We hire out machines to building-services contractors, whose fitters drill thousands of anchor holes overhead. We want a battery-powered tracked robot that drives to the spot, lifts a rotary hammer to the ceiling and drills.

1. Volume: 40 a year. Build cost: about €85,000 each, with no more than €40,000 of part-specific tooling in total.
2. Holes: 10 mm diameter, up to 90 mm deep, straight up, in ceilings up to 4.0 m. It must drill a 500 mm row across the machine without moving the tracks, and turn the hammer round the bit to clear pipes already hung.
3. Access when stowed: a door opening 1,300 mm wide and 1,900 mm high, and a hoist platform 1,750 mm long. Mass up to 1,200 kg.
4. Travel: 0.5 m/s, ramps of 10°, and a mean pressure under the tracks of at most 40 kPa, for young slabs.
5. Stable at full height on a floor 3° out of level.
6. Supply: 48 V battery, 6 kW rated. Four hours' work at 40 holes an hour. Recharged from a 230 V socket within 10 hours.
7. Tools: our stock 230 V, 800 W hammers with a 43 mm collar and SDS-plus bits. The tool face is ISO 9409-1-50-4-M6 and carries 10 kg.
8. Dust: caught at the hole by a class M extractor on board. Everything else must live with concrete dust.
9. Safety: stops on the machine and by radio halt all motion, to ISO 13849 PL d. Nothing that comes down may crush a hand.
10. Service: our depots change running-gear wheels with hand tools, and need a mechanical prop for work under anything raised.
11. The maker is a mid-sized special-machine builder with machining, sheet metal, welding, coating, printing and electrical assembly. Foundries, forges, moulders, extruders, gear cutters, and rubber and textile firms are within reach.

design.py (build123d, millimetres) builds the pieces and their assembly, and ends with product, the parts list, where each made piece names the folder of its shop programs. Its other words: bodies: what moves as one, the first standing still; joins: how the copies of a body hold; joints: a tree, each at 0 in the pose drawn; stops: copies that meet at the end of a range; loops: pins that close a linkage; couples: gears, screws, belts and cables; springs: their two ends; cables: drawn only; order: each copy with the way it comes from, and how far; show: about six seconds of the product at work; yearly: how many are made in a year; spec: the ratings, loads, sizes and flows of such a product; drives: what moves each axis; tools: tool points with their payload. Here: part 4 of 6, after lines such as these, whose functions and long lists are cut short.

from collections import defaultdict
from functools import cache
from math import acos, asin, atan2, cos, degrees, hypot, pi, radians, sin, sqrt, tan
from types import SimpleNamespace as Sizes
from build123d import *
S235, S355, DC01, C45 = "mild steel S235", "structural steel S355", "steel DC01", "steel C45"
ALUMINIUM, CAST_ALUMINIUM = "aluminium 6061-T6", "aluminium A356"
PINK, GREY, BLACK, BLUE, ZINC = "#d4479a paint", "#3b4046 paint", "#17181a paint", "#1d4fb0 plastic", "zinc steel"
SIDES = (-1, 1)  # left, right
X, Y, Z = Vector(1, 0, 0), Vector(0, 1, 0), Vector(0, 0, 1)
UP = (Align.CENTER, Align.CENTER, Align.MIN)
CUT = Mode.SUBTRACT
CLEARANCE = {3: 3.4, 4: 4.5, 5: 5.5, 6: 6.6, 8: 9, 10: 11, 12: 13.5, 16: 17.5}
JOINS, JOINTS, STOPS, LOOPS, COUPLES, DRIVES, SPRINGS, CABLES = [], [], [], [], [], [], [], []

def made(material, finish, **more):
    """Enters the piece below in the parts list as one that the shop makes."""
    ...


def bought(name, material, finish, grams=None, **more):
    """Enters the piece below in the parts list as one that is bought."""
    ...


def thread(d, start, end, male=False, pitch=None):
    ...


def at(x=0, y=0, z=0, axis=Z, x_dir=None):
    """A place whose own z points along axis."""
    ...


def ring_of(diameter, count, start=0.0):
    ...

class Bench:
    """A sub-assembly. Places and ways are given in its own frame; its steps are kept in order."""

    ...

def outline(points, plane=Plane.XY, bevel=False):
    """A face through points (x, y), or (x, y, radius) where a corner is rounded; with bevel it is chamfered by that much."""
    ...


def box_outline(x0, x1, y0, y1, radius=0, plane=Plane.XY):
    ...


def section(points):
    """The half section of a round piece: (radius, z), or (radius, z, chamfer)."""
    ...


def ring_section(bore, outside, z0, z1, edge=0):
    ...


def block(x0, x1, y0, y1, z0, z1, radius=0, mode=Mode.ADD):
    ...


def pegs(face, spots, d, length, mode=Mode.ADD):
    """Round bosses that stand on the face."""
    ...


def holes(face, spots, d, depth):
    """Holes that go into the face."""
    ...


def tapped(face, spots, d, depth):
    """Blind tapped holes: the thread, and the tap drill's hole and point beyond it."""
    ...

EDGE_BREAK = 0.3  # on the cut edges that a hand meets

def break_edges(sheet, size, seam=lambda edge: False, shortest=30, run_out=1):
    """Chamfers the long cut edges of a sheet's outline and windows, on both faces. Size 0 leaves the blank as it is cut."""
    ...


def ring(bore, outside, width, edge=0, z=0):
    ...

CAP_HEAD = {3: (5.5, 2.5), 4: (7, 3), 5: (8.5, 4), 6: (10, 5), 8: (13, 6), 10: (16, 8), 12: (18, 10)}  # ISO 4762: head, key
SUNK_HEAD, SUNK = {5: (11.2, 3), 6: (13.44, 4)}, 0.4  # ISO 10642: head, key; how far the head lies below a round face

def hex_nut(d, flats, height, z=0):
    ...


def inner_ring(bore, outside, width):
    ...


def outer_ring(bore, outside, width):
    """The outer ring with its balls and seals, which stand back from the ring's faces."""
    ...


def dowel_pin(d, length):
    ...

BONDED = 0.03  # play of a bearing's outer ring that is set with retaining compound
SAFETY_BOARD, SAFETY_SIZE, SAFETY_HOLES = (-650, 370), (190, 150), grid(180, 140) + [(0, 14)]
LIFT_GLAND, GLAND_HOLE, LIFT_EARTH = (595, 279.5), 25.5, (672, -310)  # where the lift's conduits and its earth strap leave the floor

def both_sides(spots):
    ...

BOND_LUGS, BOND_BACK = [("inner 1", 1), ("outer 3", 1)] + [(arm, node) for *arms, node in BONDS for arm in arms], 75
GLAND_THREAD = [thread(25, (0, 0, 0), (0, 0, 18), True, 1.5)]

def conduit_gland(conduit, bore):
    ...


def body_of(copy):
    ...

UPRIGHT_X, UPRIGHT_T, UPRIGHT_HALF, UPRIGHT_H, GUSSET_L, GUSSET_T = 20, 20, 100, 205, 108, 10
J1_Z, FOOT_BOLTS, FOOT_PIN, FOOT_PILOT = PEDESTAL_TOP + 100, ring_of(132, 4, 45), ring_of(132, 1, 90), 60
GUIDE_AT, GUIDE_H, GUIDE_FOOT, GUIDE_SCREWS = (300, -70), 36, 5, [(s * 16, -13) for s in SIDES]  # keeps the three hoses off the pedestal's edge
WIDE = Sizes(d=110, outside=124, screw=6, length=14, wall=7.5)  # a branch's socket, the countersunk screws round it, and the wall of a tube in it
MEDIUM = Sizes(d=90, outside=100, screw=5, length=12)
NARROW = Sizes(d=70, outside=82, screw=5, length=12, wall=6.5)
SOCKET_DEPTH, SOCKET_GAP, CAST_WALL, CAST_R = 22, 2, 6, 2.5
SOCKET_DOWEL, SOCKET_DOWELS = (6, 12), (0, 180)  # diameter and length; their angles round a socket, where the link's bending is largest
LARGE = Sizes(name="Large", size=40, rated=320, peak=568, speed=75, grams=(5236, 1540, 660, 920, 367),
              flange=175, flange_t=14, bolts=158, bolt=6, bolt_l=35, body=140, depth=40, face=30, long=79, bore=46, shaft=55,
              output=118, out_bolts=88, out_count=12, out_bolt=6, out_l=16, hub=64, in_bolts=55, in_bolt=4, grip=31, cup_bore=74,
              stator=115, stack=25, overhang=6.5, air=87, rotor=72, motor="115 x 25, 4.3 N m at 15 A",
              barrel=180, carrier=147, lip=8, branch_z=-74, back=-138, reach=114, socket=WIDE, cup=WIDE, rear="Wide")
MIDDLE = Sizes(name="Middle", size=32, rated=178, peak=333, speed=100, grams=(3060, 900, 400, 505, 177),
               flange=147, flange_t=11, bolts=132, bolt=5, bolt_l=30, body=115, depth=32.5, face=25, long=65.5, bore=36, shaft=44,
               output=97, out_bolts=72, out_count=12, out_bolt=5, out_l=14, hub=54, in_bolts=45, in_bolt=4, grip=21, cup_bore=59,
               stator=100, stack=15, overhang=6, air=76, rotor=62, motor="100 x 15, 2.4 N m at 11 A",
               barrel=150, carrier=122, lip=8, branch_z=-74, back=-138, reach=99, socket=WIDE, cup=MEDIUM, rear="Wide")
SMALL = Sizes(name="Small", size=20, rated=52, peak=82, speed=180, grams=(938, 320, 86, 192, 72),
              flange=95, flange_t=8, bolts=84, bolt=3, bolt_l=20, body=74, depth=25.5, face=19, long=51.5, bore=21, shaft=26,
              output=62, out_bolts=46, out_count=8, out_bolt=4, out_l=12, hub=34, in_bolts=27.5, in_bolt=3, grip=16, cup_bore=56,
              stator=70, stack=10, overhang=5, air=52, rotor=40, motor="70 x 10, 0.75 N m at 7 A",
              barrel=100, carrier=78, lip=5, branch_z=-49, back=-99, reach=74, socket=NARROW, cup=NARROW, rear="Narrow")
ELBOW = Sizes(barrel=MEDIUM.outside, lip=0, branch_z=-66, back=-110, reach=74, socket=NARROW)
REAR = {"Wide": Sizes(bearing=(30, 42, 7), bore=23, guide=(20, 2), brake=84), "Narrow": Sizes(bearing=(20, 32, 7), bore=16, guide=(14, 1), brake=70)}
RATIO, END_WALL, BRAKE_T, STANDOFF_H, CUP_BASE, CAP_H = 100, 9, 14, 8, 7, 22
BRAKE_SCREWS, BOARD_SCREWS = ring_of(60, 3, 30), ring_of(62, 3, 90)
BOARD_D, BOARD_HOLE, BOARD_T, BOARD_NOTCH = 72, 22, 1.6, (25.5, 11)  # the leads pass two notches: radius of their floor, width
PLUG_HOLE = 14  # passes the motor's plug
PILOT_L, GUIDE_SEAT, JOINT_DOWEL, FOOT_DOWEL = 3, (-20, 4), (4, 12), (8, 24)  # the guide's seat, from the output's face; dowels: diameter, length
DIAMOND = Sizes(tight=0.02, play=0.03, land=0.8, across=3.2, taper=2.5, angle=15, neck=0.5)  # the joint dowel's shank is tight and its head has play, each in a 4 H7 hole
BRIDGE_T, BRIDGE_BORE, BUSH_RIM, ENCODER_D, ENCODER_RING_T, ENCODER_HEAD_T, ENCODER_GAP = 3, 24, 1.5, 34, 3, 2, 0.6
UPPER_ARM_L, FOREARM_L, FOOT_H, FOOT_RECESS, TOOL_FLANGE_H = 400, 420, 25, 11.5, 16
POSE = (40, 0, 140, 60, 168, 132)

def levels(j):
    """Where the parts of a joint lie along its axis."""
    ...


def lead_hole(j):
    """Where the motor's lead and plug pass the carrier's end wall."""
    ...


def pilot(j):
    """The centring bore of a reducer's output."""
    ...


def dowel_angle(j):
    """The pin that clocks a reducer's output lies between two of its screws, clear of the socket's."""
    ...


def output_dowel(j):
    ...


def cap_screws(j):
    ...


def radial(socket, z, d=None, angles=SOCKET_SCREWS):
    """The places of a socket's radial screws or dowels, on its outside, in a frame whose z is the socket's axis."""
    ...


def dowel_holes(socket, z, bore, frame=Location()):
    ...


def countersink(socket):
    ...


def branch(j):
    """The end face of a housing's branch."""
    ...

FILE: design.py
def housing_room(j, stock=0, prints=0):
    """The hollow of a housing; with stock on its bores and with prints it is the sand core."""
    front, r, ring = -j.lip, j.barrel / 2 - CAST_WALL, j.barrel / 2 - 12 - stock
    if j is ELBOW:
        mouth = [(MEDIUM.d / 2 - 3, front + prints), (MEDIUM.d / 2 - 3, front - SOCKET_DEPTH - 4), (r, front - SOCKET_DEPTH - 8, CAST_R)]
    else:
        mouth = [(j.carrier / 2 + 0.05 - stock, front + prints), (j.carrier / 2 + 0.05 - stock, front - 12), (r, front - 14.5, CAST_R)]
    with BuildPart() as room:
        revolve(outline([(0, front + prints), *mouth, (r, j.back + 11, CAST_R), (ring, j.back + 9), (ring, j.back - prints), (0, j.back - prints)], Plane.XZ))
        pegs(at(0, 0, j.branch_z, X), [(0, 0)], j.socket.d - 12, j.reach + prints)
    return room.part


def housing_body(j):
    """Barrel and branch, solid, and longer than they are when their ends have been faced."""
    with BuildPart() as body:
        pegs(at(z=j.back - 10), [(0, 0)], j.barrel, 20 - j.lip - j.back)
        pegs(at(0, 0, j.branch_z, X), [(0, 0)], j.socket.outside, j.reach + 10)
        fillet(body.edges().filter_by(GeomType.BSPLINE), CAST_R)
    return body.part


def housing(j):
    """A cast tee: the barrel takes a drive from the front and a cap at the rear, the branch takes the next link."""
    socket = j.socket
    with BuildPart() as tee:
        add(housing_body(j))
        block(-j.barrel, j.reach, -j.barrel, j.barrel, j.back, -j.lip, mode=Mode.INTERSECT)
        add(housing_room(j), mode=CUT)
        seats = [(branch(j), socket)] + [(at(), MEDIUM)] * (j is ELBOW)
        for face, s in seats:
            add(face * Solid.revolve(section([(0, 0), (s.d / 2 + 0.5, 0), (s.d / 2, -0.5), (s.d / 2, -SOCKET_DEPTH), (0, -SOCKET_DEPTH)]), 360, Axis.Z), mode=CUT)
            for place in radial(s, -SOCKET_DEPTH / 2):
                rim, hole = countersink(s) / 2, CLEARANCE[s.screw] / 2
                add(face * place * Solid.revolve(section([(0, 0), (rim, 0), (hole, hole - rim), (hole, -9), (0, -9)]), 360, Axis.Z), mode=CUT)
            dowel_holes(s, -SOCKET_DEPTH / 2, s.d, face)
        if j is not ELBOW:
            holes(at(z=-j.lip), ring_of(j.bolts, 12, 15), j.bolt, 15)
        holes(at(z=j.back, axis=-Z), cap_screws(j), 3, 11.5)
    return tee.part


def carrier(j):
    """Centres on the reducer and holds the stator, the rear bearing and the brake."""
    z, rear_sizes, r = levels(j), REAR[j.rear], j.stator / 2
    seat, outside = (rear_sizes.bearing[1] + BONDED) / 2, min(r + 6, j.carrier / 2 - 0.02)
    floor = z.wall - rear_sizes.bearing[2] - 0.6  # the reducer locates the shaft, so the outer ring finds its own depth before its compound cures
    waist = [(j.carrier / 2 - 0.02, -j.depth - 5), (outside, -j.depth - 5 - (j.carrier / 2 - 0.02 - outside))] if outside < j.carrier / 2 - 1 else []
    with BuildPart() as cup:
        revolve(section([(j.body / 2 + 0.02, 0, 0.5), (j.barrel / 2, 0, 0.5), (j.barrel / 2, -j.lip, 0.5), (j.carrier / 2 - 0.02, -j.lip), *waist, (outside, z.rear, 0.5),
                         (seat - 2, z.rear), (seat - 2, floor), (seat, floor), (seat, z.wall, 0.5), (r - 1.5, z.wall), (r - 1.5, z.stack), (r + 0.03, z.stack),
                         (r + 0.03, -j.depth - 1, 0.5), (j.body / 2 + 0.02, -j.depth - 1)]))
        holes(at(), ring_of(j.bolts, 12, 15), CLEARANCE[j.bolt], j.lip)
        holes(at(z=z.wall), BRAKE_SCREWS, 3, END_WALL)
        holes(at(z=z.wall), [lead_hole(j)], PLUG_HOLE, END_WALL)
    return cup.part


def rotor_shaft(j):
    z, rear_sizes, r = levels(j), REAR[j.rear], j.rotor / 2 - 0.015
    journal, tail = rear_sizes.bearing[0] / 2 + 0.005, rear_sizes.bearing[0] / 2 - 0.02  # the brake's hub and the encoder ring are bonded on the tail
    step = min(journal + 2, j.in_bolts / 2 - CAP_HEAD[j.in_bolt][0] / 2 - 0.2)
    with BuildPart() as shaft:
        revolve(section([(j.hub / 2 + 0.01, z.inlet + 3), (r, z.inlet + 3, 0.5), (r, z.shoulder + 2.5), (r + 2, z.shoulder + 2.5), (r + 2, z.shoulder), (step, z.shoulder),
                         (step, z.wall), (journal, z.wall), (journal, z.rear + 1.5), (tail, z.rear + 0.5), (tail, z.board + 2, 0.5),
                         (rear_sizes.bore / 2, z.board + 2), (rear_sizes.bore / 2, z.inlet), (j.hub / 2 + 0.01, z.inlet)]))
        holes(at(z=z.inlet), ring_of(j.in_bolts, 6), CLEARANCE[j.in_bolt], j.grip)
    return shaft.part


def output_bore(j):
    """The middle of whatever sits on a reducer's output: a pilot, and a nose in which the cable guide is bonded against a shoulder."""
    (d, wall), (end, shoulder), r = REAR[j.rear].guide, GUIDE_SEAT, pilot(j) / 2 - 0.015
    bore, seat, nose = d / 2 - wall, d / 2 + 0.03, d / 2 + 2.5
    return [(bore, CUP_BASE, 1), (bore, shoulder), (seat, shoulder), (seat, end, 0.5), (nose, end, 0.5), (nose, -PILOT_L), (r, -PILOT_L, 0.5), (r, 0)]


def output_cup(j):
    r, inside, top, bolts = j.cup.d / 2 - 0.03, j.cup_bore / 2, SOCKET_GAP + SOCKET_DEPTH, ring_of(j.out_bolts, j.out_count, 15)
    with BuildPart() as cup:
        revolve(section([*output_bore(j), (r, 0, 0.5), (r, top, 1), (inside, top, 0.5), (inside, CUP_BASE)]))
        holes(at(z=top), bolts, CAP_HEAD[j.out_bolt][0] + 1, top - CUP_BASE)
        holes(at(z=CUP_BASE), bolts, CLEARANCE[j.out_bolt], CUP_BASE)
        holes(at(z=top), output_dowel(j), 6, top - CUP_BASE)
        holes(at(z=CUP_BASE), output_dowel(j), JOINT_DOWEL[0], CUP_BASE)
        for place in radial(j.cup, top - SOCKET_DEPTH / 2, 2 * r):
            (holes if j is SMALL else tapped)(place, [(0, 0)], j.cup.screw, 9)
        dowel_holes(j.cup, top - SOCKET_DEPTH / 2, j.cup_bore)
    return cup.part


def joint_cap(j):
    r, t = j.barrel / 2, 2.5
    with BuildPart() as cap:
        revolve(outline([(r, 0), (r, CAP_H - 4, 14), (r / 2, CAP_H, 60), (0, CAP_H), (0, CAP_H - t), (r / 2, CAP_H - t, 60), (r - t, CAP_H - 4 - t, 11.5), (r - t, 3), (r - 11, 3), (r - 11, 0)], Plane.XZ))
        pegs(at(), cap_screws(j), 10, CAP_H - 7)
        holes(at(z=CAP_H), cap_screws(j), 6.5, CAP_H - 5)
        holes(at(z=5), cap_screws(j), CLEARANCE[3], 5)
    return cap.part


def reducer_case(j):
    with BuildPart() as case:
        revolve(section([(j.shaft / 2 + 0.45, -j.depth), (j.body / 2, -j.depth, 0.8), (j.body / 2, 0), (j.flange / 2, 0), (j.flange / 2, j.flange_t), (j.body / 2, j.flange_t),
                         (j.body / 2, j.face - 1, 0.8), (j.output / 2 + 0.45, j.face - 1), (j.output / 2 + 0.45, 2), (j.shaft / 2 + 0.45, 2)]))
        holes(at(z=j.flange_t), ring_of(j.bolts, 12, 15), CLEARANCE[j.bolt], j.flange_t)
    return case.part


def reducer_output(j):
    with BuildPart() as disc:
        revolve(section([(j.shaft / 2 + 0.45, 2.3), (j.output / 2, 2.3, 0.5), (j.output / 2, j.face, 0.5), (pilot(j) / 2, j.face, 0.6),
                         (pilot(j) / 2, j.face - PILOT_L - 1), (j.shaft / 2 + 0.45, j.face - PILOT_L - 1)]))
        holes(at(z=j.face), output_dowel(j), JOINT_DOWEL[0], JOINT_DOWEL[1] / 2)
        holes(at(z=j.face), ring_of(j.out_bolts, j.out_count, 15), j.out_bolt, 1.75 * j.out_bolt)
    return disc.part


def reducer_input(j):
    low = levels(j).inlet
    with BuildPart() as shaft:
        revolve(section([(j.bore / 2, low), (j.hub / 2, low), (j.hub / 2, -j.depth - 0.4), (j.shaft / 2, -j.depth - 0.4), (j.shaft / 2, j.face - PILOT_L - 1), (j.bore / 2, j.face - PILOT_L - 1)]))
        holes(at(z=low, axis=-Z), ring_of(j.in_bolts, 6), j.in_bolt, 5)
    return shaft.part


def stator(j):
    z, r, inner = levels(j).stack, j.stator / 2, j.air / 2
    with BuildPart() as part:
        revolve(section([(inner, z), (inner + 1.3, z), (inner + 1.3, z - j.overhang, 1.5), (r - 2.6, z - j.overhang, 1.5), (r - 2.6, z), (r, z), (r, z + j.stack), (r - 2.6, z + j.stack),
                         (r - 2.6, z + j.stack + j.overhang, 1.5), (inner + 1.3, z + j.stack + j.overhang, 1.5), (inner + 1.3, z + j.stack), (inner, z + j.stack)]))
    return part.part


def rotor(j):
    return ring(j.rotor, j.air - 1.2, j.stack + 4, 0.3, levels(j).stack - 2)


def reducer_part(j, k):
    """The parts list's entry for the case (0), output (1) or input shaft (2) of a reducer."""
    low, name = levels(j).inlet, f"hollow-shaft strain wave reducer size {j.size}, high-torque series, {RATIO}:1, with crossed roller output bearing and seals"
    threads = [[], [thread(j.out_bolt, (x, y, j.face), (x, y, j.face - 1.75 * j.out_bolt)) for x, y in ring_of(j.out_bolts, j.out_count, 15)],
               [thread(j.in_bolt, (x, y, low), (x, y, low + 5)) for x, y in ring_of(j.in_bolts, 6)]][k]
    return bought(name, "alloy steel", "bright steel" if k else "grey steel", j.grams[k], threads=threads)


def motor_part(j, k):
    return bought(f"frameless servo motor 48 V, {j.motor}", "steel", ("copper", "nickel")[k], j.grams[3 + k])


@made(CAST_ALUMINIUM, "#c9ccd0 paint")
def make_large_joint_housing():
    return housing(LARGE)


@made(ALUMINIUM, "aluminium")
def make_large_motor_carrier():
    return carrier(LARGE)


@made(C45, "bright steel")
def make_large_rotor_shaft():
    return rotor_shaft(LARGE)


@made(ALUMINIUM, "aluminium")
def make_large_output_cup():
    return output_cup(LARGE)


@made("PA12", "#5b6066 plastic")
def make_large_joint_cap():
    return joint_cap(LARGE)


@made(ALUMINIUM, "aluminium")
def make_large_cable_guide():
    return guide_tube(LARGE)


@reducer_part(LARGE, 0)
def make_large_reducer_case():
    return reducer_case(LARGE)


@reducer_part(LARGE, 1)
def make_large_reducer_output():
    return reducer_output(LARGE)


@reducer_part(LARGE, 2)
def make_large_reducer_input():
    return reducer_input(LARGE)


@motor_part(LARGE, 0)
def make_large_stator():
    return stator(LARGE)


@motor_part(LARGE, 1)
def make_large_rotor():
    return rotor(LARGE)


@made(CAST_ALUMINIUM, "#c9ccd0 paint")
def make_middle_joint_housing():
    return housing(MIDDLE)


@made(ALUMINIUM, "aluminium")
def make_middle_motor_carrier():
    return carrier(MIDDLE)


@made(C45, "bright steel")
def make_middle_rotor_shaft():
    return rotor_shaft(MIDDLE)


@made(ALUMINIUM, "aluminium")
def make_middle_output_cup():
    return output_cup(MIDDLE)


@made("PA12", "#5b6066 plastic")
def make_middle_joint_cap():
    return joint_cap(MIDDLE)


@made(ALUMINIUM, "aluminium")
def make_middle_cable_guide():
    return guide_tube(MIDDLE)


@reducer_part(MIDDLE, 0)
def make_middle_reducer_case():
    return reducer_case(MIDDLE)


@reducer_part(MIDDLE, 1)
def make_middle_reducer_output():
    return reducer_output(MIDDLE)


@reducer_part(MIDDLE, 2)
def make_middle_reducer_input():
    return reducer_input(MIDDLE)


@motor_part(MIDDLE, 0)
def make_middle_stator():
    return stator(MIDDLE)


@motor_part(MIDDLE, 1)
def make_middle_rotor():
    return rotor(MIDDLE)


@made(CAST_ALUMINIUM, "#c9ccd0 paint")
def make_small_joint_housing():
    return housing(SMALL)


@made(ALUMINIUM, "aluminium")
def make_small_motor_carrier():
    return carrier(SMALL)


@made(C45, "bright steel")
def make_small_rotor_shaft():
    return rotor_shaft(SMALL)


@made(ALUMINIUM, "aluminium")
def make_small_output_cup():
    return output_cup(SMALL)


@made("PA12", "#5b6066 plastic")
def make_small_joint_cap():
    return joint_cap(SMALL)


@made(ALUMINIUM, "aluminium")
def make_small_cable_guide():
    return guide_tube(SMALL)


@reducer_part(SMALL, 0)
def make_small_reducer_case():
    return reducer_case(SMALL)


@reducer_part(SMALL, 1)
def make_small_reducer_output():
    return reducer_output(SMALL)


@reducer_part(SMALL, 2)
def make_small_reducer_input():
    return reducer_input(SMALL)


@motor_part(SMALL, 0)
def make_small_stator():
    return stator(SMALL)


@motor_part(SMALL, 1)
def make_small_rotor():
    return rotor(SMALL)


@made(CAST_ALUMINIUM, "#c9ccd0 paint")
def make_elbow_housing():
    return housing(ELBOW)


def brake_body(rear_sizes):
    d, bore = rear_sizes.brake, rear_sizes.bearing[0]
    with BuildPart() as body:
        revolve(section([(bore / 2 + 4, 0), (d / 2, 0), (d / 2, BRAKE_T, 1), (bore / 2 + 4, BRAKE_T), (bore / 2 + 4, 5.1), (25.2, 5.1), (25.2, 1.9), (bore / 2 + 4, 1.9)]))
        holes(at(z=BRAKE_T), [(x, -y) for x, y in BRAKE_SCREWS], CLEARANCE[3], BRAKE_T)
        holes(at(z=BRAKE_T), [(x, -y) for x, y in BOARD_SCREWS], 3, 7)
        block(-d, -26, -3.5, 3.5, 0, BRAKE_T, 3, CUT)  # the motor's lead lies in this notch
    return body.part


def brake_disc(rear_sizes):
    r = rear_sizes.bearing[0] / 2
    with BuildPart() as disc:
        revolve(section([(r, 0), (r + 3.5, 0), (r + 3.5, 2), (25, 2), (25, 5), (r + 3.5, 5), (r + 3.5, 12), (r, 12)]))
    return disc.part


BRAKE_THREADS = [thread(3, (x, -y, BRAKE_T), (x, -y, BRAKE_T - 7)) for x, y in BOARD_SCREWS]
BRAKES = {"Wide": "flat joint brake, spring applied, 24 V 10 W, 5 N m, bore 30", "Narrow": "flat joint brake, spring applied, 24 V 7 W, 1.2 N m, bore 20"}


@bought("sealed ball bearing 6806, 30 x 42 x 7", "bearing steel", "steel")
def make_wide_bearing_outer():
    return outer_ring(*REAR["Wide"].bearing)


@bought("sealed ball bearing 6806, 30 x 42 x 7", "bearing steel", "steel")
def make_wide_bearing_inner():
    return inner_ring(*REAR["Wide"].bearing)


@bought(BRAKES["Wide"], "steel", ZINC, 400, threads=BRAKE_THREADS)
def make_wide_brake():
    return brake_body(REAR["Wide"])


@bought(BRAKES["Wide"], "steel", "blackened steel", 60)
def make_wide_brake_disc():
    return brake_disc(REAR["Wide"])


@bought("magnetic encoder pole ring, bore 30, 40 x 4", "steel", "black plastic")
def make_wide_motor_encoder():
    return ring(REAR["Wide"].bearing[0], 40, 4)


@bought("inductive encoder target on a spring clip hub, bore 20, 34 x 3", "steel", "black plastic")
def make_wide_output_encoder():
    return ring(REAR["Wide"].guide[0], ENCODER_D, ENCODER_RING_T)


@bought("BEARING 6804", "bearing steel", "steel")
def make_narrow_bearing_outer():
    return outer_ring(*REAR["Narrow"].bearing)


@bought("BEARING 6804", "bearing steel", "steel")
def make_narrow_bearing_inner():
    return inner_ring(*REAR["Narrow"].bearing)


@bought(BRAKES["Narrow"], "steel", ZINC, 290, threads=BRAKE_THREADS)
def make_narrow_brake():
    return brake_body(REAR["Narrow"])


@bought(BRAKES["Narrow"], "steel", "blackened steel", 45)
def make_narrow_brake_disc():
    return brake_disc(REAR["Narrow"])


@bought("magnetic encoder pole ring, bore 20, 40 x 4", "steel", "black plastic")
def make_narrow_motor_encoder():
    return ring(REAR["Narrow"].bearing[0], 40, 4)


@bought("inductive encoder target on a spring clip hub, bore 14, 34 x 3", "steel", "black plastic")
def make_narrow_output_encoder():
    return ring(REAR["Narrow"].guide[0], ENCODER_D, ENCODER_RING_T)


@bought("absolute inductive encoder head, ring 24 x 36 x 2, 19 bit, 3.3 V SPI, with lead and plug", "FR4", "black plastic", 4)
def make_encoder_head():  # it reads the target all round by eddy currents, and is blind to the motor's magnet ring
    return ring(BRIDGE_BORE + 0.15, ENCODER_D + 2, ENCODER_HEAD_T, z=-ENCODER_HEAD_T)


@made(ALUMINIUM, "aluminium")
def make_encoder_bridge():
    ends = [(x, -y) for x, y in BOARD_SCREWS]
    with BuildPart() as bridge:
        with BuildSketch():
            Circle(ENCODER_D / 2 + 1)
            for x, y in ends:
                SlotCenterPoint((x / 2, y / 2), (x, y), 9)
            fillet([v for v in vertices() if abs(hypot(v.X, v.Y) - ENCODER_D / 2 - 1) < 0.01 and abs(v.Y) > 0.01], 2)
        extrude(amount=BRIDGE_T)
        Hole(BRIDGE_BORE / 2)
        holes(at(z=BRIDGE_T), ends, CLEARANCE[3], BRIDGE_T)
    return bridge.part


def guide_bush(rear_sizes):
    """Carries the cable guide's rear end in the bridge, and centres the encoder's head on it."""
    bore, seat, top = rear_sizes.guide[0] / 2 + 0.05, BRIDGE_BORE / 2 + 0.04, BRIDGE_T + BUSH_RIM
    with BuildPart() as bush:
        revolve(section([(bore, -1.5, 0.5), (seat, -1.5, 0.3), (seat, BRIDGE_T), (14, BRIDGE_T), (14, top, 0.3), (bore, top, 0.3)]))
    return bush.part


@made("acetal (POM)", "white plastic")
def make_wide_guide_bush():
    return guide_bush(REAR["Wide"])


@made("acetal (POM)", "white plastic")
def make_narrow_guide_bush():
    return guide_bush(REAR["Narrow"])

@bought("diamond locating pin 4 x 12, hardened, shank p6, tapered head 3.97", "steel", "bright steel")
def make_joint_dowel():
    """Its head bears only on two lands, which face along y, round the joint: it clocks the output and leaves the centring to the pilot."""
    d, length = JOINT_DOWEL
    shank, head, tip = (d + DIAMOND.tight) / 2, (d - DIAMOND.play) / 2, CUP_BASE - length
    land = (DIAMOND.land / 2, sqrt(head**2 - DIAMOND.land**2 / 4))
    with BuildPart() as pin:
        revolve(section([(0, tip), (head - DIAMOND.taper * tan(radians(DIAMOND.angle)), tip), (head, tip + DIAMOND.taper), (head, DIAMOND.neck), (shank, DIAMOND.neck),
                         (shank, CUP_BASE, d / 10), (0, CUP_BASE)]))
        for s in SIDES:
            relief = [(s * x, y) for x, y in (land, (land[0], d), (d, d))]
            extrude(outline([(s * DIAMOND.across / 2, 0), *relief, *[(x, -y) for x, y in relief[::-1]]], Plane.XY.offset(tip)), DIAMOND.neck - tip, mode=CUT)
    return pin.part


@bought("pull dowel DIN 7979 6 m6 x 12, tapped M4", "steel", "bright steel")
def make_socket_dowel():
    with BuildPart() as dowel:
        add(dowel_pin(*SOCKET_DOWEL))
        holes(at(z=SOCKET_DOWEL[1]), [(0, 0)], 4, 6)
    return dowel.part


@bought("ISO2338 8x24", "steel", "bright steel")
def make_foot_dowel():
    return dowel_pin(*FOOT_DOWEL)


def guide_end(j):
    return levels(j).bridge - BRIDGE_T - BUSH_RIM + 0.1


def guide_tube(j):
    d, wall = REAR[j.rear].guide
    return ring(d - 2 * wall, d, j.face + GUIDE_SEAT[1] - guide_end(j))


@bought("spacer M3 x 8, male and female, 5.5 across flats", "brass", "brass", threads=[thread(3, (0, 0, -6), (0, 0, 0), True), thread(3, (0, 0, STANDOFF_H), (0, 0, 2))])
def make_standoff():
    with BuildPart() as spacer:
        with BuildSketch():
            RegularPolygon(2.75, 6, major_radius=False)
        extrude(amount=STANDOFF_H)
        pegs(at(z=-6), [(0, 0)], 3, 6)
        holes(at(z=STANDOFF_H), [(0, 0)], 3, 6)
    return spacer.part


@made("FR4", "green")
def make_joint_board():
    with BuildPart() as board:
        revolve(ring_section(BOARD_HOLE, BOARD_D, 0, BOARD_T))
        holes(at(z=BOARD_T), [(x, -y) for x, y in BOARD_SCREWS], 3.2, BOARD_T)
        floor, width = BOARD_NOTCH
        for s in SIDES:
            block(*sorted((s * floor, s * BOARD_D)), -width / 2, width / 2, 0, BOARD_T, 2, CUT)
    return board.part


@made("FR4", "green")
def make_safety_board():
    with BuildPart() as board:
        Box(*SAFETY_SIZE, BOARD_T, align=UP)
        holes(at(z=BOARD_T), SAFETY_HOLES, 3.2, BOARD_T)
    return board.part


@made(ALUMINIUM, "aluminium")
def make_arm_foot():
    j = LARGE
    with BuildPart() as foot:
        revolve(section([*output_bore(j), (j.output / 2, 0), (j.output / 2, 2), (78, 2, 1), (78, FOOT_H, 1), (FOOT_PILOT / 2 - 0.03, FOOT_H), (FOOT_PILOT / 2 - 0.03, FOOT_H + 6, 1),
                         (22, FOOT_H + 6, 0.5), (22, CUP_BASE)]))
        holes(at(z=FOOT_H), ring_of(j.out_bolts, j.out_count, 15), FOOT_RECESS, FOOT_H - CUP_BASE)
        holes(at(z=CUP_BASE), ring_of(j.out_bolts, j.out_count, 15), CLEARANCE[j.out_bolt], CUP_BASE)
        holes(at(z=FOOT_H), FOOT_BOLTS, 12, FOOT_H - 2)
        holes(at(z=FOOT_H), FOOT_PIN, FOOT_DOWEL[0], FOOT_H - 2)
        holes(at(z=FOOT_H), output_dowel(j), 6, FOOT_H - CUP_BASE)
        holes(at(z=CUP_BASE), output_dowel(j), JOINT_DOWEL[0], CUP_BASE)
    return foot.part


TOOL_BOLTS, TOOL_DOWEL = ring_of(50, 4, 37.5), ring_of(50, 1, -7.5)


@made(ALUMINIUM, "aluminium")
def make_tool_flange():  # ISO 9409-1-50-4-M6
    j, top = SMALL, TOOL_FLANGE_H
    with BuildPart() as flange:
        revolve(section([*output_bore(j), (31.5, 0, 0.5), (31.5, top, 0.5), (15.75, top, 0.5), (15.75, CUP_BASE)]))
        holes(at(z=top), ring_of(j.out_bolts, j.out_count, 15), 7.5, top - CUP_BASE)
        holes(at(z=CUP_BASE), ring_of(j.out_bolts, j.out_count, 15), CLEARANCE[j.out_bolt], CUP_BASE)
        holes(at(z=top), TOOL_BOLTS + TOOL_DOWEL, 6, top)
        holes(at(z=top), output_dowel(j), JOINT_DOWEL[0], top)
    return flange.part


def link_tube(socket, length, saddles):
    """saddles are the hose holders' places: along the tube, and round it."""
    r, wall = socket.d / 2 - 0.03, socket.wall
    with BuildPart() as part:
        revolve(section([(socket.d / 2 - wall, 0), (r, 0, 1), (r, length, 1), (socket.d / 2 - wall, length)]))
        for z in (SOCKET_DEPTH / 2, length - SOCKET_DEPTH / 2):
            for place in radial(socket, z, socket.d):
                holes(place, [(0, 0)], socket.screw, wall + 1)
            dowel_holes(socket, z, socket.d - 2 * wall)
        for z, turn in saddles:
            holes(Rot(0, 0, turn) * at(r, 0, z, X), [(0, s * SADDLE_SCREWS) for s in SIDES], 5, wall + 1)
    return part.part


@made(ALUMINIUM, "aluminium")
def make_upper_arm_tube():
    return link_tube(WIDE, UPPER_ARM_L - LARGE.reach - MIDDLE.reach + 2 * SOCKET_DEPTH, [(x - LARGE.reach + SOCKET_DEPTH, HOLDER_TURN) for x in HOLDERS])


@made(ALUMINIUM, "aluminium")
def make_forearm_tube():
    return link_tube(NARROW, FOREARM_L - ELBOW.reach - SMALL.reach + 2 * SOCKET_DEPTH,
                     [(FOREARM_HOLDER - ELBOW.reach + SOCKET_DEPTH, turn) for turn in FOREARM_HOLDERS.values()])


HOLDERS, HOLDER_TURN, HOLDER_H, SADDLE_T, SADDLE_SCREWS = (152, 260), POSE[0] - 90, 108, 3.5, 17  # they stand upright on the stowed upper arm
HOSES = {"hammer": (26, -45), "camera": (26, -16), "dust": (36, 19)}  # diameter, and place across a holder
CONDUITS, DUST_HOSE = {"hammer": (26, 15), "camera": (26, -15)}, {"dust": (36, 0)}  # on the forearm they run on opposite sides
FOREARM_HOLDER, FOREARM_HOLDERS = 175, {"Conduit holder": 205, "Dust hose holder": 0}  # along it, and angle round it
FOREARM_HOLDER_H = {"Conduit holder": 130, "Dust hose holder": 84}


def hose_rings(hoses, height):
    for mode, wall in ((Mode.ADD, 4), (CUT, 0.3)):
        for d, y in hoses.values():
            pegs(at(z=-8), [(y, height)], d + 2 * wall, 16, mode)


def saddle(socket):
    """The face that a hose holder's screws bear on."""
    return at(0, socket.d / 2 + SADDLE_T, 0, Y, Z)


def hose_holder(socket, hoses, height):
    r = socket.d / 2 - 0.03
    with BuildPart() as holder:
        block(-8, 8, r, height, -8, 8)
        hose_rings(hoses, height)
        block(-16, 16, r - 5, socket.d / 2 + SADDLE_T, -SADDLE_SCREWS - 8, SADDLE_SCREWS + 8, 2)
        Cylinder(r, 100, mode=CUT)
        holes(saddle(socket), [(s * SADDLE_SCREWS, 0) for s in SIDES], CLEARANCE[5], 8)
    return holder.part


@made("PA12", "black plastic")
def make_hose_holder():
    return hose_holder(WIDE, HOSES, HOLDER_H)


@made("PA12", "black plastic")
def make_conduit_holder():
    return hose_holder(NARROW, CONDUITS, FOREARM_HOLDER_H["Conduit holder"])


@made("PA12", "black plastic")
def make_dust_hose_holder():
    return hose_holder(NARROW, DUST_HOSE, FOREARM_HOLDER_H["Dust hose holder"])


@made("PA12", "black plastic")
def make_hose_guide():
    first, last = HOSES["hammer"][1], HOSES["dust"][1]
    with BuildPart() as guide:
        block(first - 10, last + 10, 0, GUIDE_FOOT, -24, 24)
        block(first - 6, last + 6, 0, GUIDE_H, -8, 8)
        hose_rings(HOSES, GUIDE_H)
        holes(at(0, GUIDE_FOOT, 0, Y, Z), GUIDE_SCREWS, CLEARANCE[5], GUIDE_FOOT)
    return guide.part


def forearm_holder_place(piece):
    return ARM.elbow * branch(ELBOW) * Pos(0, 0, FOREARM_HOLDER - ELBOW.reach) * Rot(0, 0, FOREARM_HOLDERS[piece] - 90)


def holder_place(x):
    return ARM.j2 * branch(LARGE) * Pos(0, 0, x - LARGE.reach) * Rot(0, 0, HOLDER_TURN - 90) * Rot(0, 180, 0)


def arm_frames(pose=POSE):
    """The frames of the six joints, of the elbow and of the tool."""
    q1, q2, q3, q4, q5, q6 = pose

    def facing(face, j, turn):
        """A joint whose output cup sits in the socket at face."""
        return face * Pos(0, 0, SOCKET_GAP + j.face) * Rot(180, 0, 0) * Rot(0, 0, turn)

    def seated(j, on, drive, turn):
        """A housing whose branch sits on the output cup of the joint on."""
        return on * Pos(0, 0, drive.face + SOCKET_GAP) * Rot(0, 0, turn) * Rot(180, 0, 0) * branch(j).inverse()

    def beyond(frame, a, length, b):
        """The housing at the far end of a link's tube."""
        return frame * Pos(length, 0, a.branch_z - b.branch_z) * Rot(0, 0, 180)

    j1 = at(UPRIGHT_X - FOOT_H - LARGE.face, 0, J1_Z, X, Z) * Rot(0, 0, q1)
    j2 = facing(j1 * branch(LARGE), LARGE, 90 + q2)
    j3 = beyond(j2, LARGE, UPPER_ARM_L, MIDDLE)
    elbow = j3 * Pos(0, 0, MIDDLE.face + SOCKET_GAP) * Rot(0, 0, 180 + q3) * Rot(180, 0, 0)
    j4 = elbow * Pos(FOREARM_L, 0, ELBOW.branch_z) * Rot(0, 180, 0) * Pos(0, 0, -SMALL.branch_z)
    j5 = seated(SMALL, j4, SMALL, q4)
    j6 = seated(SMALL, j5, SMALL, q5)
    return Sizes(j1=j1, j2=j2, j3=j3, elbow=elbow, j4=j4, j5=j5, j6=j6, tool=j6 * Pos(0, 0, SMALL.face + TOOL_FLANGE_H) * Rot(0, 0, q6))


def joint_module(k, j, frame, body, output_body, output_piece, output_place, limit):
    """One joint: reducer, motor, bearing, brake, encoders and board as a cartridge, in its housing under a cap. output_place is in the joint's frame."""
    z, size, rear_name, spin = levels(j), j.name, j.rear, f"J{k} rotor"
    drive = Bench(f"J{k} drive", frame, body)
    output_turn = Rot(0, 0, degrees(atan2(Plane(output_place).x_dir.Y, Plane(output_place).x_dir.X)))
    case, output, generator = names = [drive.copy(f"{size} reducer case", Location()), drive.copy(f"{size} reducer output", output_turn, output_body), drive.copy(f"{size} reducer input", Location(), spin)]
    drive.step(names, Z, 0)
    rotor_set = Bench(f"J{k} rotor set", frame, spin)
    shaft = rotor_set.put(f"{size} rotor shaft")
    magnets = rotor_set.put(f"{size} rotor", travel=50, glue=[shaft])
    drive.fit(rotor_set, -Z, 40)
    drive.screws("Cap", j.in_bolt, j.grip + 4, at(z=z.shoulder, axis=-Z), ring_of(j.in_bolts, 6), spin)
    outer, inner = drive.unit([(f"{rear_name} bearing outer", None), (f"{rear_name} bearing inner", spin)], at(z=z.wall, axis=-Z), travel=50)
    stator_set = Bench(f"J{k} stator set", frame, body)
    cup = stator_set.put(f"{size} motor carrier")
    coils = stator_set.put(f"{size} stator", travel=100, glue=[cup])
    drive.fit(stator_set, -Z, 130)
    behind = at(z=z.rear, axis=-Z)
    _, disc = drive.unit([(f"{rear_name} brake", None), (f"{rear_name} brake disc", spin)], behind, travel=40)
    JOINS.extend([[outer, cup, "glue"], [inner, shaft, "press"], [disc, shaft, "glue"]])
    drive.screws("Cap", 3, 20, behind * Pos(0, 0, BRAKE_T), [(x, -y) for x, y in BRAKE_SCREWS])
    drive.put(f"{rear_name} motor encoder", at(z=z.board + 6, axis=-Z), travel=20, body=spin, glue=[shaft])
    drive.step([drive.copy("Standoff", at(x, y, z.brake, -Z)) for x, y in BOARD_SCREWS], -Z, 20)
    drive.put("Joint board", at(z=z.board, axis=-Z), travel=20)
    drive.step([drive.copy("Standoff", at(x, y, z.board - BOARD_T, -Z)) for x, y in BOARD_SCREWS], -Z, 20)
    module = Bench(f"J{k}", frame, body)
    shell = module.put(f"{size} joint housing")
    module.fit(drive, Z, 160)
    module.screws("Cap", j.bolt, j.bolt_l, at(z=j.flange_t), ring_of(j.bolts, 12, 15))
    pinned = Bench(f"J{k} output set", frame * output_place, output_body)  # the pin is pressed in on the bench, to a depth stop, so the reducer's bearing takes no force
    flange = pinned.put(output_piece)
    pinned.put("Joint dowel", Rot(0, 0, dowel_angle(j)) * Pos(j.out_bolts / 2, 0), -Z, 30, press=[flange])
    module.fit(pinned, Plane(output_place).z_dir, 40)
    module.screws("Cap", j.out_bolt, j.out_l, output_place * Pos(0, 0, CUP_BASE), ring_of(j.out_bolts, j.out_count, 15), output_body, then=[30 * Z])
    guide = module.put(f"{size} cable guide", at(z=guide_end(j)), -Z, 220, output_body, glue=[flange])
    over = at(z=z.bridge, axis=-Z)
    target = over * Pos(0, 0, -ENCODER_HEAD_T - ENCODER_GAP - ENCODER_RING_T)
    module.put(f"{rear_name} output encoder", target, travel=60, body=output_body, clamp=[guide])  # pulls off, to change the board
    reader = Bench(f"J{k} encoder bridge", frame * over, body)
    bridge = reader.put("Encoder bridge")
    reader.put(f"{rear_name} guide bush", travel=20, press=[bridge])
    reader.put("Encoder head", way=-Z, travel=20, glue=[bridge])
    module.fit(reader, -Z, 60)
    module.screws("Button", 3, 8, over * Pos(0, 0, BRIDGE_T), [(x, -y) for x, y in BOARD_SCREWS], then=[-30 * Z])
    module.shell, module.flange = shell, flange
    cap(module, j, size)
    JOINTS.append(dict(name=spin, type="hinge", on=body, moves=spin, at=module.point(0, 0, z.wall), axis=module.way(Z)))
    parent, child = (output_body, body) if k < 3 else (body, output_body)
    JOINTS.append(dict(name=f"J{k}", type="hinge", on=parent, moves=child, at=module.point(0, 0, j.face / 2), axis=module.way(Z), range=limit))
    COUPLES.append({"follows": spin, "drive": f"J{k}", "ratio": RATIO if k < 3 else -RATIO, "between": [generator, output], "unit": True})
    DRIVES.append({"joint": f"J{k}", "by": [coils, magnets], "rated": j.rated, "peak": j.peak, "speed": j.speed, "brake": True})
    return module


def cap(bench, j, size):
    """Its rim is bedded in flange sealant."""
    bench.put(f"{size} joint cap", at(z=j.back, axis=-Z), travel=40)
    bench.screws("Cap", 3, 12, at(z=j.back - 5, axis=-Z), cap_screws(j), then=[-20 * Z])


def fasten(bench, shell, face, socket):
    """Dowels and screws whatever sits in this socket of a housing."""
    body, sunk = body_of(shell), min(socket.d + SOCKET_DOWEL[1], socket.outside - 2 * SUNK)
    for place in radial(socket, -SOCKET_DEPTH / 2, sunk - 2 * SOCKET_DOWEL[1], SOCKET_DOWELS):
        bench.put("Socket dowel", face * place, travel=40, body=body, press=[shell])
    for place in radial(socket, -SOCKET_DEPTH / 2):
        bench.screws("Countersunk", socket.screw, socket.length, face * place * Pos(0, 0, -SUNK), [(0, 0)], body, then=[40 * Plane(face * place).z_dir])


ARM = arm_frames()


def arm(robot):
    """The six joints, each built on the bench, joined from the foot outward. Every tube and cup is piloted dry in its socket, and held by two pull dowels and eight
    countersunk screws, whose cones seat without play: 1.7 kN on the most loaded at the shoulder's peak. With these out, a joint draws off and bares its reducer's screws."""
    def cup_in(face, frame):
        return frame.inverse() * face * Pos(0, 0, SOCKET_GAP) * Rot(180, 0, 0)

    def on(other, frame):
        chain.fit(other, Plane(frame).z_dir, 60)
        return other

    def tube_into(bench, piece, shell, face, socket):
        bench.put(piece, face * Pos(0, 0, -SOCKET_DEPTH), travel=60, body=body_of(shell))
        fasten(bench, shell, face, socket)

    def holder(bench, piece, place, socket, body):
        out = Plane(place).y_dir
        bench.put(piece, place, out, 40, body)
        bench.screws("Button", 5, 10, place * saddle(socket), [(s * SADDLE_SCREWS, 0) for s in SIDES], body, then=[80 * out])

    a, chain, (q1, q2, q3, *_) = ARM, Bench("arm"), POSE
    b1, b2, b3, be = a.j1 * branch(LARGE), a.j2 * branch(LARGE), a.j3 * branch(MIDDLE), a.elbow * branch(ELBOW)
    b4, b5, b6 = (frame * branch(SMALL) for frame in (a.j4, a.j5, a.j6))
    foot = at(UPRIGHT_X - FOOT_H, 0, J1_Z, X)
    j1 = on(joint_module(1, LARGE, a.j1, "shoulder", "deck", "Arm foot", a.j1.inverse() * foot, [-175 - q1, 175 - q1]), a.j1)
    chain.put("Foot dowel", foot * Pos(*FOOT_PIN[0], FOOT_H - 14), travel=30, body="deck", press=[j1.flange])
    j2 = on(joint_module(2, LARGE, a.j2, "upper arm", "shoulder", "Large output cup", cup_in(b1, a.j2), [-175 - q2, 175 - q2]), b1)
    fasten(chain, j1.shell, b1, WIDE)
    tube_into(chain, "Upper arm tube", j2.shell, b2, WIDE)
    for x in HOLDERS:
        holder(chain, "Hose holder", holder_place(x), WIDE, "upper arm")
    j3 = on(joint_module(3, MIDDLE, a.j3, "upper arm", "forearm", "Middle output cup", cup_in(a.elbow, a.j3), [-160 - q3, 160 - q3]), b2)
    fasten(chain, j3.shell, b3, WIDE)
    elbow = Bench("elbow", a.elbow, "forearm")
    shell = elbow.put("Elbow housing")
    cap(elbow, ELBOW, "Small")
    tube_into(elbow, "Forearm tube", shell, branch(ELBOW), NARROW)
    for piece in FOREARM_HOLDERS:
        holder(elbow, piece, a.elbow.inverse() * forearm_holder_place(piece), NARROW, "forearm")
    on(elbow, a.j3)
    fasten(chain, shell, a.elbow, MEDIUM)
    j4 = on(joint_module(4, SMALL, a.j4, "forearm", "wrist 1", "Small output cup", cup_in(b5, a.j4), [-180, 180]), be)
    fasten(chain, j4.shell, b4, NARROW)
    j5 = on(joint_module(5, SMALL, a.j5, "wrist 1", "wrist 2", "Small output cup", cup_in(b6, a.j5), [-180, 180]), a.j4)
    fasten(chain, j5.shell, b5, NARROW)
    flange = a.j6.inverse() * a.tool * Pos(0, 0, -TOOL_FLANGE_H)
    j6 = joint_module(6, SMALL, a.j6, "wrist 2", "tool", "Tool flange", flange, [-360, 360])
    chain.fit(j6, path=[Plane(a.j5).z_dir * (SOCKET_DEPTH + 4), Plane(a.j4).z_dir * 150])
    fasten(chain, j6.shell, b6, NARROW)
    robot.fit(chain, -X, 100)
    robot.screws("Cap", 12, 40, at(UPRIGHT_X + UPRIGHT_T, 0, J1_Z, X), FOOT_BOLTS, "deck", then=[150 * X])
    robot.put("Foot grommet", a.j1 * Pos(0, 0, LARGE.face + FOOT_H + UPRIGHT_T), travel=150, body="deck", press=["Arm upright-1"])


# ======================================================================== Drill head; x runs toward the bit, z out of the tool flange
HAMMER_X, DRILL_Z = 40, 62
PLATE_T, PLATE_X, PLATE_HALF = 10, (-42, 275), 45
COLLAR_D, CLAMP_X, CLAMP_T = 43, HAMMER_X + 145, 20  # the hammer's standard 43 mm collar
BIT_X, BIT_L, HOLE_DEPTH = 384, 210, 100  # the bit's tip, and the shroud's cup and hose socket, from the hammer's origin
SHROUD_X, SHROUD_PORT = (262, BIT_X + 2), (26, 66)
SHROUD_TRAVEL = SHROUD_X[1] - BIT_X + HOLE_DEPTH
BAR_L, BAR_SCREWS = 190, [(PLATE_X[1] - 7, s * 20) for s in SIDES]
# The camera sits behind its bar and looks through it. At the bottom of a hole, with the hammer on its buffers, the work stays 24 from the plate and 30 from the lenses
CAMERA_SCREWS, LENSES, LENS_D, BAR_T = [(s * 20, -z) for z in (60, 150) for s in SIDES], [(0, -z) for z in (60, 100, 140)], 22, 10

# The hammer floats on two rods against two springs, which keep its 67 Hz blows from the wrist (it swings at 7 Hz). Their travel gives the thrust:
# 8.3 N/mm, 58 N at rest, 224 N when drilling and 266 N on the buffers
ROD_D, RODS, ROD_X, YOKE_T, YOKE_GAP = 10, [(s * 33, -38) for s in SIDES], (85, 198), 12, 41  # the rods' places are from the hammer's axis
FEED_BEARING, FEED_TRAVEL, FEED_WORK, WASHER_L = (19, 55), 25, 20, 3
FEED_SPRING = Sizes(wire=2, outer=19, coils=8, free=62, fitted=ROD_X[1] - ROD_X[0] - WASHER_L - FEED_BEARING[1])
YOKE_X, YOKE_SCREWS = (ROD_X[0] - YOKE_T / 2, ROD_X[1] + YOKE_T / 2), 24
THRUST_X, THRUST_SCREWS, THRUST_H, MAGNET = CLAMP_X - FEED_TRAVEL / 2, [(-28, 0), (28, 0)], 14, (10, 5)  # the sensor lies under the middle of the magnet's way
GLANDS, WING = {"hammer": (100, 68), "camera": (140, 68)}, (76, 164, 92)  # the conduits end in a wing of the plate: from, to, reach


@made(ALUMINIUM, "#6f5f5c anodised aluminium")
def make_tool_plate(edge=EDGE_BREAK):
    (x0, x1), (start, end, reach), half = PLATE_X, WING, PLATE_HALF
    with BuildPart() as plate:
        extrude(outline([(x, y, 8) for x, y in ((x0, -half), (x1, -half), (x1, half), (end, half), (end, reach), (start, reach), (start, half), (x0, half))]), PLATE_T)
        top = at(z=PLATE_T)
        holes(top, TOOL_BOLTS, CLEARANCE[6], PLATE_T)
        holes(top, TOOL_DOWEL, 6, PLATE_T)
        holes(top, BAR_SCREWS + both_sides([(x, YOKE_SCREWS) for x in YOKE_X]), CLEARANCE[5], PLATE_T)
        holes(top * Pos(THRUST_X), THRUST_SCREWS, 4, PLATE_T)
        holes(top, GLANDS.values(), GLAND_HOLE, PLATE_T)
        break_edges(plate, edge)
    return plate.part


@bought("swivel conduit gland M25 x 1.5, long thread, for 26 mm conduit", "PA6", "black plastic", 25, threads=GLAND_THREAD)
def make_conduit_gland():
    return conduit_gland(26, 18)


@bought("gland nut M25 x 1.5", "PA6", "black plastic", 5, threads=[thread(25, (0, 0, 0), (0, 0, 6), pitch=1.5)])
def make_gland_nut():
    return hex_nut(25, 30, 6)


def yoke(ear):
    """Holds one end of both rods, and passes under the hammer; the ear guides the dust hose."""
    foot, top, hose = PLATE_T - DRILL_Z, RODS[0][1] + 9, (-SHROUD_PORT[1], SHROUD_PORT[0])
    with BuildPart() as part:
        with BuildSketch():
            add(outline([(-PLATE_HALF, foot), (PLATE_HALF, foot), (PLATE_HALF, top, 6), (-PLATE_HALF, top, 0 if ear else 6)]))
            if ear:
                add(outline([(-PLATE_HALF, foot), (-32, top), (hose[0] + 12, hose[1]), (hose[0] - 12, hose[1])]))
                with Locations(hose):
                    Circle(HOSES["dust"][0] / 2 + 8)
                    Circle(HOSES["dust"][0] / 2 + 1, mode=CUT)
            Circle(YOKE_GAP, mode=CUT)
        extrude(amount=YOKE_T / 2, both=True)
        holes(at(z=YOKE_T / 2), RODS, CLEARANCE[5], YOKE_T)
        tapped(at(0, foot, 0, -Y), [(s * YOKE_SCREWS, 0) for s in SIDES], 5, 12)
    return part.part


@made(ALUMINIUM, "black anodised aluminium")
def make_rear_yoke():
    return yoke(True)


@made(ALUMINIUM, "black anodised aluminium")
def make_front_yoke():
    return yoke(False)


ROD_L = ROD_X[1] - ROD_X[0]


@bought(f"hardened linear shaft 10 h6 x {ROD_L}, stainless, both ends tapped M5", "stainless steel 420", "ground steel",
        threads=[thread(5, (0, 0, 0), (0, 0, 12)), thread(5, (0, 0, ROD_L), (0, 0, ROD_L - 12))])
def make_feed_rod():
    with BuildPart() as rod:
        Cylinder(ROD_D / 2, ROD_L, align=UP)
        for end in (at(axis=-Z), at(z=ROD_L)):
            holes(end, [(0, 0)], 5, 12)
    return rod.part


@bought("linear plain bush 10 x 19 x 55, polymer-lined, dry running", "aluminium", "black anodised aluminium", 30)
def make_feed_bush():
    return ring(ROD_D + 0.06, FEED_BEARING[0] - BONDED, FEED_BEARING[1], 0.3)


@made("spring steel", "blackened spring steel")
def make_feed_spring():
    return ring(FEED_SPRING.outer - 2 * FEED_SPRING.wire, FEED_SPRING.outer, FEED_SPRING.fitted)


@bought("polyurethane buffer sleeve 10 x 14 x 30", "TPU", "black rubber")
def make_feed_buffer():
    return ring(ROD_D, 14, FEED_SPRING.fitted - FEED_TRAVEL)


@bought("polyurethane buffer washer 10 x 18 x 3", "TPU", "black rubber")
def make_buffer_washer():
    return ring(ROD_D, 18, WASHER_L)


@bought("ISO2338 6x16", "steel", "bright steel")
def make_tool_dowel():
    return dowel_pin(6, 16)


CLAMP_HALF, SLIT, PINCH_Y, PINCH_RECESS = 47, 3, 29, (11, 27)
CLAMP_FOOT, MAGNET_SEAT = PLATE_T + 1 - DRILL_Z, MAGNET[0] + 0.1


def clamp_outline():
    return outline([(-CLAMP_HALF, CLAMP_FOOT, 4), (CLAMP_HALF, CLAMP_FOOT, 4), (CLAMP_HALF, 38, 12), (-CLAMP_HALF, 38, 12)])


@made(ALUMINIUM, "black anodised aluminium")
def make_collar_clamp():
    with BuildPart() as clamp:
        extrude(clamp_outline(), CLAMP_T / 2, both=True)
        Hole(COLLAR_D / 2)
        block(-SLIT / 2, SLIT / 2, 0, 40, -CLAMP_T, CLAMP_T, mode=CUT)
        holes(at(z=CLAMP_T / 2), RODS, FEED_BEARING[0], CLAMP_T)
        holes(at(0, CLAMP_FOOT, 0, -Y), [(0, 0)], MAGNET_SEAT, MAGNET[1])
        for s, d in zip(SIDES, (6, CLEARANCE[6])):
            holes(at(s * CLAMP_HALF, PINCH_Y, 0, s * X), [(0, 0)], d, CLAMP_HALF)
            holes(at(s * CLAMP_HALF, PINCH_Y, 0, s * X), [(0, 0)], *PINCH_RECESS)
    return clamp.part


HAMMER = f"rotary hammer motor 230 V 800 W, double insulated, 2.7 J, 43 mm collar, with SDS-plus chuck and 10 x {BIT_L} carbide bit"


@bought(HAMMER, "PA6-GF30", "#1c2a2c plastic", 3100)
def make_hammer():
    with BuildPart() as hammer:
        revolve(outline([(0, -70), (36, -70, 12), (38, -10, 30), (33, 20, 30), (31, 125, 10), (COLLAR_D / 2, 135), (COLLAR_D / 2, 185), (14.1, 185), (14.1, 150), (0, 150)], Plane.XZ))
        pegs(at(0, 0, -5, -Y), [(0, 0)], 62, 78)  # motor
    return hammer.part


@bought(HAMMER, "steel", "blackened steel", 300)
def make_hammer_chuck():
    with BuildPart() as chuck:
        revolve(section([(0, 150.1), (14, 150.1), (14, 186), (19, 186, 2), (19, 222, 4), (5, 222), (5, BIT_X - BIT_L), (0, BIT_X - BIT_L)]))
    return chuck.part


@bought(HAMMER, "steel", "grey steel")
def make_drill_bit():
    with BuildPart() as bit:
        revolve(section([(0, BIT_X - BIT_L), (5, BIT_X - BIT_L), (5, BIT_X - 3), (0, BIT_X)]))
        for s in SIDES:
            extrude(box_outline(-1.6, 1.6, *sorted((s * 2.8, s * 6)), 0, Plane.XY.offset(BIT_X - 150)), 150, mode=CUT)  # flutes
    return bit.part


SHROUD = "telescopic dust shroud with return spring, clamp for a 43 mm collar and 32 mm hose socket"


@bought(SHROUD, "PA6", "black plastic", 150)
def make_shroud_collar():
    """The guide tube. The cup rests against its rim, and the work pushes the cup back as far as its flange."""
    back, flange, rim = CLAMP_X - HAMMER_X + CLAMP_T / 2 + 1, SHROUD_X[0] - SHROUD_TRAVEL, SHROUD_X[0] + 12
    with BuildPart() as collar:
        revolve(section([(COLLAR_D / 2, back), (35, back, 1), (35, flange), (30, flange), (30, rim), (32, rim), (32, rim + 2), (28, rim + 2), (28, 185), (COLLAR_D / 2, 185)]))
    return collar.part


@bought(SHROUD, "PC", "#f3dcd2 plastic", 150)
def make_shroud_cup():
    (x0, x1), reach = SHROUD_X, hypot(*SHROUD_PORT)
    duct = at(*SHROUD_PORT, x0 + 26, -Vector(*SHROUD_PORT))
    with BuildPart() as cup:
        revolve(section([(30.2, x0), (37, x0, 1), (39, x1, 6), (30, x1), (30, x1 - 2), (36.5, x1 - 2, 4), (35, x0 + 12), (30.2, x0 + 12)]))
        pegs(duct, [(0, 0)], 28, reach - 34)
        for turn in range(110, 410, 60):
            extrude(outline([(36, x0 + 4), (38.5, x0 + 6), (40.3, x1 - 10), (38, x1 - 7)], Plane.XZ.rotated((0, 0, turn))), 1, both=True)  # ribs
        pegs(at(z=x0), [SHROUD_PORT], 42, 43)
        pegs(at(z=x0), [SHROUD_PORT], 36, 40, CUT)
        pegs(duct, [(0, 0)], 24, reach - 28, CUT)
    return cup.part


@made(ALUMINIUM, "black anodised aluminium")
def make_camera_bar():
    with BuildPart() as bar:
        block(-30, 30, -BAR_L, 0, -BAR_T / 2, BAR_T / 2)
        tapped(at(axis=Y), [(y, 0) for _, y in BAR_SCREWS], 5, 12)
        holes(at(z=BAR_T / 2), CAMERA_SCREWS, CLEARANCE[4], BAR_T)
        holes(at(z=BAR_T / 2), LENSES, LENS_D + 2, BAR_T)
    return bar.part


@bought("depth camera with laser range finder, 24 V, Ethernet", "aluminium", "black anodised aluminium", 380, threads=[thread(4, (x, y, 0), (x, y, -8)) for x, y in CAMERA_SCREWS])
def make_camera():
    with BuildPart() as camera:
        block(-28, 28, -165, -35, -30, 0, 6)
        pegs(at(), LENSES, LENS_D, 6)
        holes(at(), CAMERA_SCREWS, 4, 8)
    return camera.part


@bought("magnetic position sensor, contactless, 40 mm range, 0.05 mm, IP67, 24 V, IO-Link", "PBT", "black plastic", 30)
def make_thrust_sensor():  # it follows the clamp's magnet along the whole feed, through the aluminium plate: 20 mT at 13 mm
    with BuildPart() as sensor:
        block(-34, 34, -9, 9, 0, 4, 3)
        block(-23, 23, -9, 9, 4, THRUST_H, 2)
        holes(at(z=4), THRUST_SCREWS, CLEARANCE[4], 4)
    return sensor.part


@bought("disc magnet 10 x 5, neodymium N42", "steel", "nickel", 3)
def make_feed_magnet():
    with BuildPart() as magnet:
        Cylinder(MAGNET[0] / 2, MAGNET[1], align=UP)
    return magnet.part


def drill_head(robot):
    head = Bench("tool mount", ARM.tool, "tool")
    plate = head.put("Tool plate")  # it shuts the flange's bore against dust
    head.put("Tool dowel", Pos(*TOOL_DOWEL[0], -8), -Z, 30, press=[plate])
    for spot in GLANDS.values():
        head.put("Conduit gland", Pos(*spot), -Z, 30)
        head.put("Gland nut", Pos(*spot, PLATE_T) * Rot(0, 0, 30), travel=20)
    head.put("Thrust sensor", at(THRUST_X, axis=-Z))
    head.screws("Button", 4, 12, at(THRUST_X, 0, -4, -Z), THRUST_SCREWS)
    bar = at(BAR_SCREWS[0][0], 0, 0, X)
    head.put("Camera bar", bar, -Z)
    head.screws("Button", 5, 20, at(z=PLATE_T), BAR_SCREWS)
    head.put("Camera", bar * Pos(0, 0, -BAR_T / 2), -X)
    head.screws("Button", 4, 16, bar * Pos(0, 0, BAR_T / 2), CAMERA_SCREWS)
    way_in = [head.way(20 * Z), 200 * Y]
    robot.fit(head, path=way_in)
    robot.screws("Cap", 6, 20, ARM.tool * Pos(0, 0, PLATE_T), TOOL_BOLTS, "tool", then=[head.way(100 * Z)])

    def station(x):
        return at(x, 0, DRILL_Z, X)

    drill, axis = Bench("drill", ARM.tool, "feed"), at(HAMMER_X, 0, DRILL_Z, X, Z)  # comes off as one, by the four screws under its yokes
    hammer, chuck, _ = drill.unit([("Hammer", None), ("Hammer chuck", "spindle"), ("Drill bit", "spindle")], axis)
    clamp = drill.put("Collar clamp", station(CLAMP_X), travel=260)
    drill.put("Feed magnet", Pos(CLAMP_X, 0, DRILL_Z + CLAMP_FOOT), -Z, 20, glue=[clamp])
    drill.screws("Cap", 6, 40, at(CLAMP_X, CLAMP_HALF - PINCH_RECESS[1], DRILL_Z + PINCH_Y, Y), [(0, 0)], then=[30 * Y])
    for y, z in RODS:
        seat, ends = station(ROD_X[0]) * Pos(y, z), [drill.point(ROD_X[0] + x, y, DRILL_Z + z) for x in (0, FEED_SPRING.fitted)]
        bush = drill.put("Feed bush", seat * Pos(0, 0, FEED_SPRING.fitted), glue=[clamp])
        rod = drill.put("Feed rod", seat, travel=130, body="tool")
        washer = drill.put("Buffer washer", seat * Pos(0, 0, ROD_L - WASHER_L), body="tool")
        buffer = drill.put("Feed buffer", seat, -X, 160, "tool", glue=[rod])
        SPRINGS.append({"copy": drill.put("Feed spring", seat, -X, 180, "tool"), "from": ["tool", ends[0]], "to": ["feed", ends[1]]})
    for s, piece, x in zip(SIDES, ("Rear yoke", "Front yoke"), YOKE_X):
        drill.put(piece, station(x), -Y - Z, 120, "tool")
        drill.screws("Cap", 5, 20, at(x + s * YOKE_T / 2, 0, DRILL_Z, s * X, s * Y), RODS, "tool")
    collar, cup = drill.unit([("Shroud collar", None), ("Shroud cup", "shroud")], axis, travel=240)
    JOINS.extend([[hammer, clamp, "clamp"], [collar, hammer, "clamp"]])
    drill.joint("feed", "slide", "tool", (CLAMP_X, y, DRILL_Z + z), -X, range=[0, FEED_TRAVEL], after=drilling(0), holds_by="load")
    STOPS.extend([{"joint": "feed", "at": 0, "between": [bush, washer]}, {"joint": "feed", "at": FEED_TRAVEL, "between": [bush, buffer]}])
    drill.joint("spindle", "hinge", "feed", (CLAMP_X + 20, 0, DRILL_Z), X)
    drill.joint("shroud", "slide", "feed", (HAMMER_X + SHROUD_X[0], 0, DRILL_Z), -X, range=[0, SHROUD_TRAVEL], holds_by="load")
    STOPS.extend({"joint": "shroud", "at": end, "between": [cup, collar]} for end in (0, SHROUD_TRAVEL))
    DRIVES.append({"joint": "spindle", "by": [hammer, chuck], "rated": 5, "peak": 12, "speed": 5400})  # 900 rpm
    robot.fit(drill, path=way_in)
    robot.screws("Button", 5, 20, ARM.tool * at(axis=-Z), both_sides([(x, YOKE_SCREWS) for x in YOKE_X]), "tool")


DRILLING = (90, 55, 45, -10, 270, 90)  # the arm, with the bit upright at the bottom of a ceiling hole


def drilling(short):
    """The arm's joints, from the stowed pose, with the flange so far short of that, straight below it."""
    q1, q2, q3, q4, q5, q6 = DRILLING
    x = UPPER_ARM_L * cos(radians(q2)) + FOREARM_L * cos(radians(q2 + q3))
    z = UPPER_ARM_L * sin(radians(q2)) + FOREARM_L * sin(radians(q2 + q3)) - short
    elbow = acos((x**2 + z**2 - UPPER_ARM_L**2 - FOREARM_L**2) / (2 * UPPER_ARM_L * FOREARM_L))
    shoulder = atan2(z, x) - atan2(FOREARM_L * sin(elbow), UPPER_ARM_L + FOREARM_L * cos(elbow))
    pose = (q1, degrees(shoulder), degrees(elbow), q2 + q3 + q4 - degrees(shoulder + elbow), q5, q6)
    return {f"J{k + 1}": round(q - stowed, 2) for k, (q, stowed) in enumerate(zip(pose, POSE))}


# ======================================================================== Jackets
JACKET, CLOTH, FOLDS = "made-to-measure robot dust jacket with zip and draw cords", 2, 11
CLOTH_GREY, SLEEVE_R, STRAP_W = "#6f7176 fabric", 71, 12
STRAPS = (124, 286)  # along the upper arm
CONDUIT_BAND = at(-438, -106, 1262, (7, 4, 0), (4, -7, 7))  # carries the two conduits side by side under the elbow

def bag(stations, twist):
    """The outside and the inside of a creased sleeve along x. A station is x, half width, lowest z, highest z, squareness (2: round), depth of the creases."""
    skins = []
    for inset in (0, CLOTH):
        wires = []
        for k, (x, half, low, high, square, crease) in enumerate(stations):
            x += inset * ((k == 0) - (k == len(stations) - 1))
            points = []
            for n in range(4 * FOLDS):
                a = 2 * pi * n / (4 * FOLDS)
                r = (abs(cos(a) / half) ** square + abs(2 * sin(a) / (high - low)) ** square) ** (-1 / square)
                r += crease * sin(FOLDS * a + twist * x + 1.5 * sin(2 * a)) - inset
                points.append((x, r * cos(a), (low + high) / 2 + r * sin(a)))
            wires.append(Wire([Edge.make_spline(points, periodic=True)]))
        skins.append(Solid.make_loft(wires, ruled=True))
    return skins


def sleeve(x, r, z, crease=0):
    return x, r, z - r, z + r, 2, crease


@bought(JACKET + ", shoulder", "fabric", CLOTH_GREY)
def make_shoulder_jacket():
    j = LARGE
    outside, inside = bag([(-114, 22, -140, -10, 2.5, 0), (-106, 54, -172, 10, 3, 2), (-80, 79, -186, 18, 3.5, 3), (-45, 100, -189, 18, 3.5, 3.5),
                           (-10, 107, -190, 18, 3.5, 3.5), (25, 109, -190, 18, 3.5, 3.5), (60, 110, -189, 18, 3.3, 3.5), (100, 108, -186, 19, 2.9, 3),
                           (141, 105, -180, 21, 2.4, 1.5)], 0.03)
    with BuildPart() as jacket:
        add(outside)
        add(inside, mode=CUT)
        pegs(at(z=-j.lip), [(0, 0)], j.barrel + 2 * CLOTH, 60)  # the cuff over the foot
        pegs(at(z=-40), [(0, 0)], j.barrel, 100, CUT)
        pegs(at(135, 0, j.branch_z, X), [(0, 0)], j.flange + 3, 10, CUT)
    return jacket.part
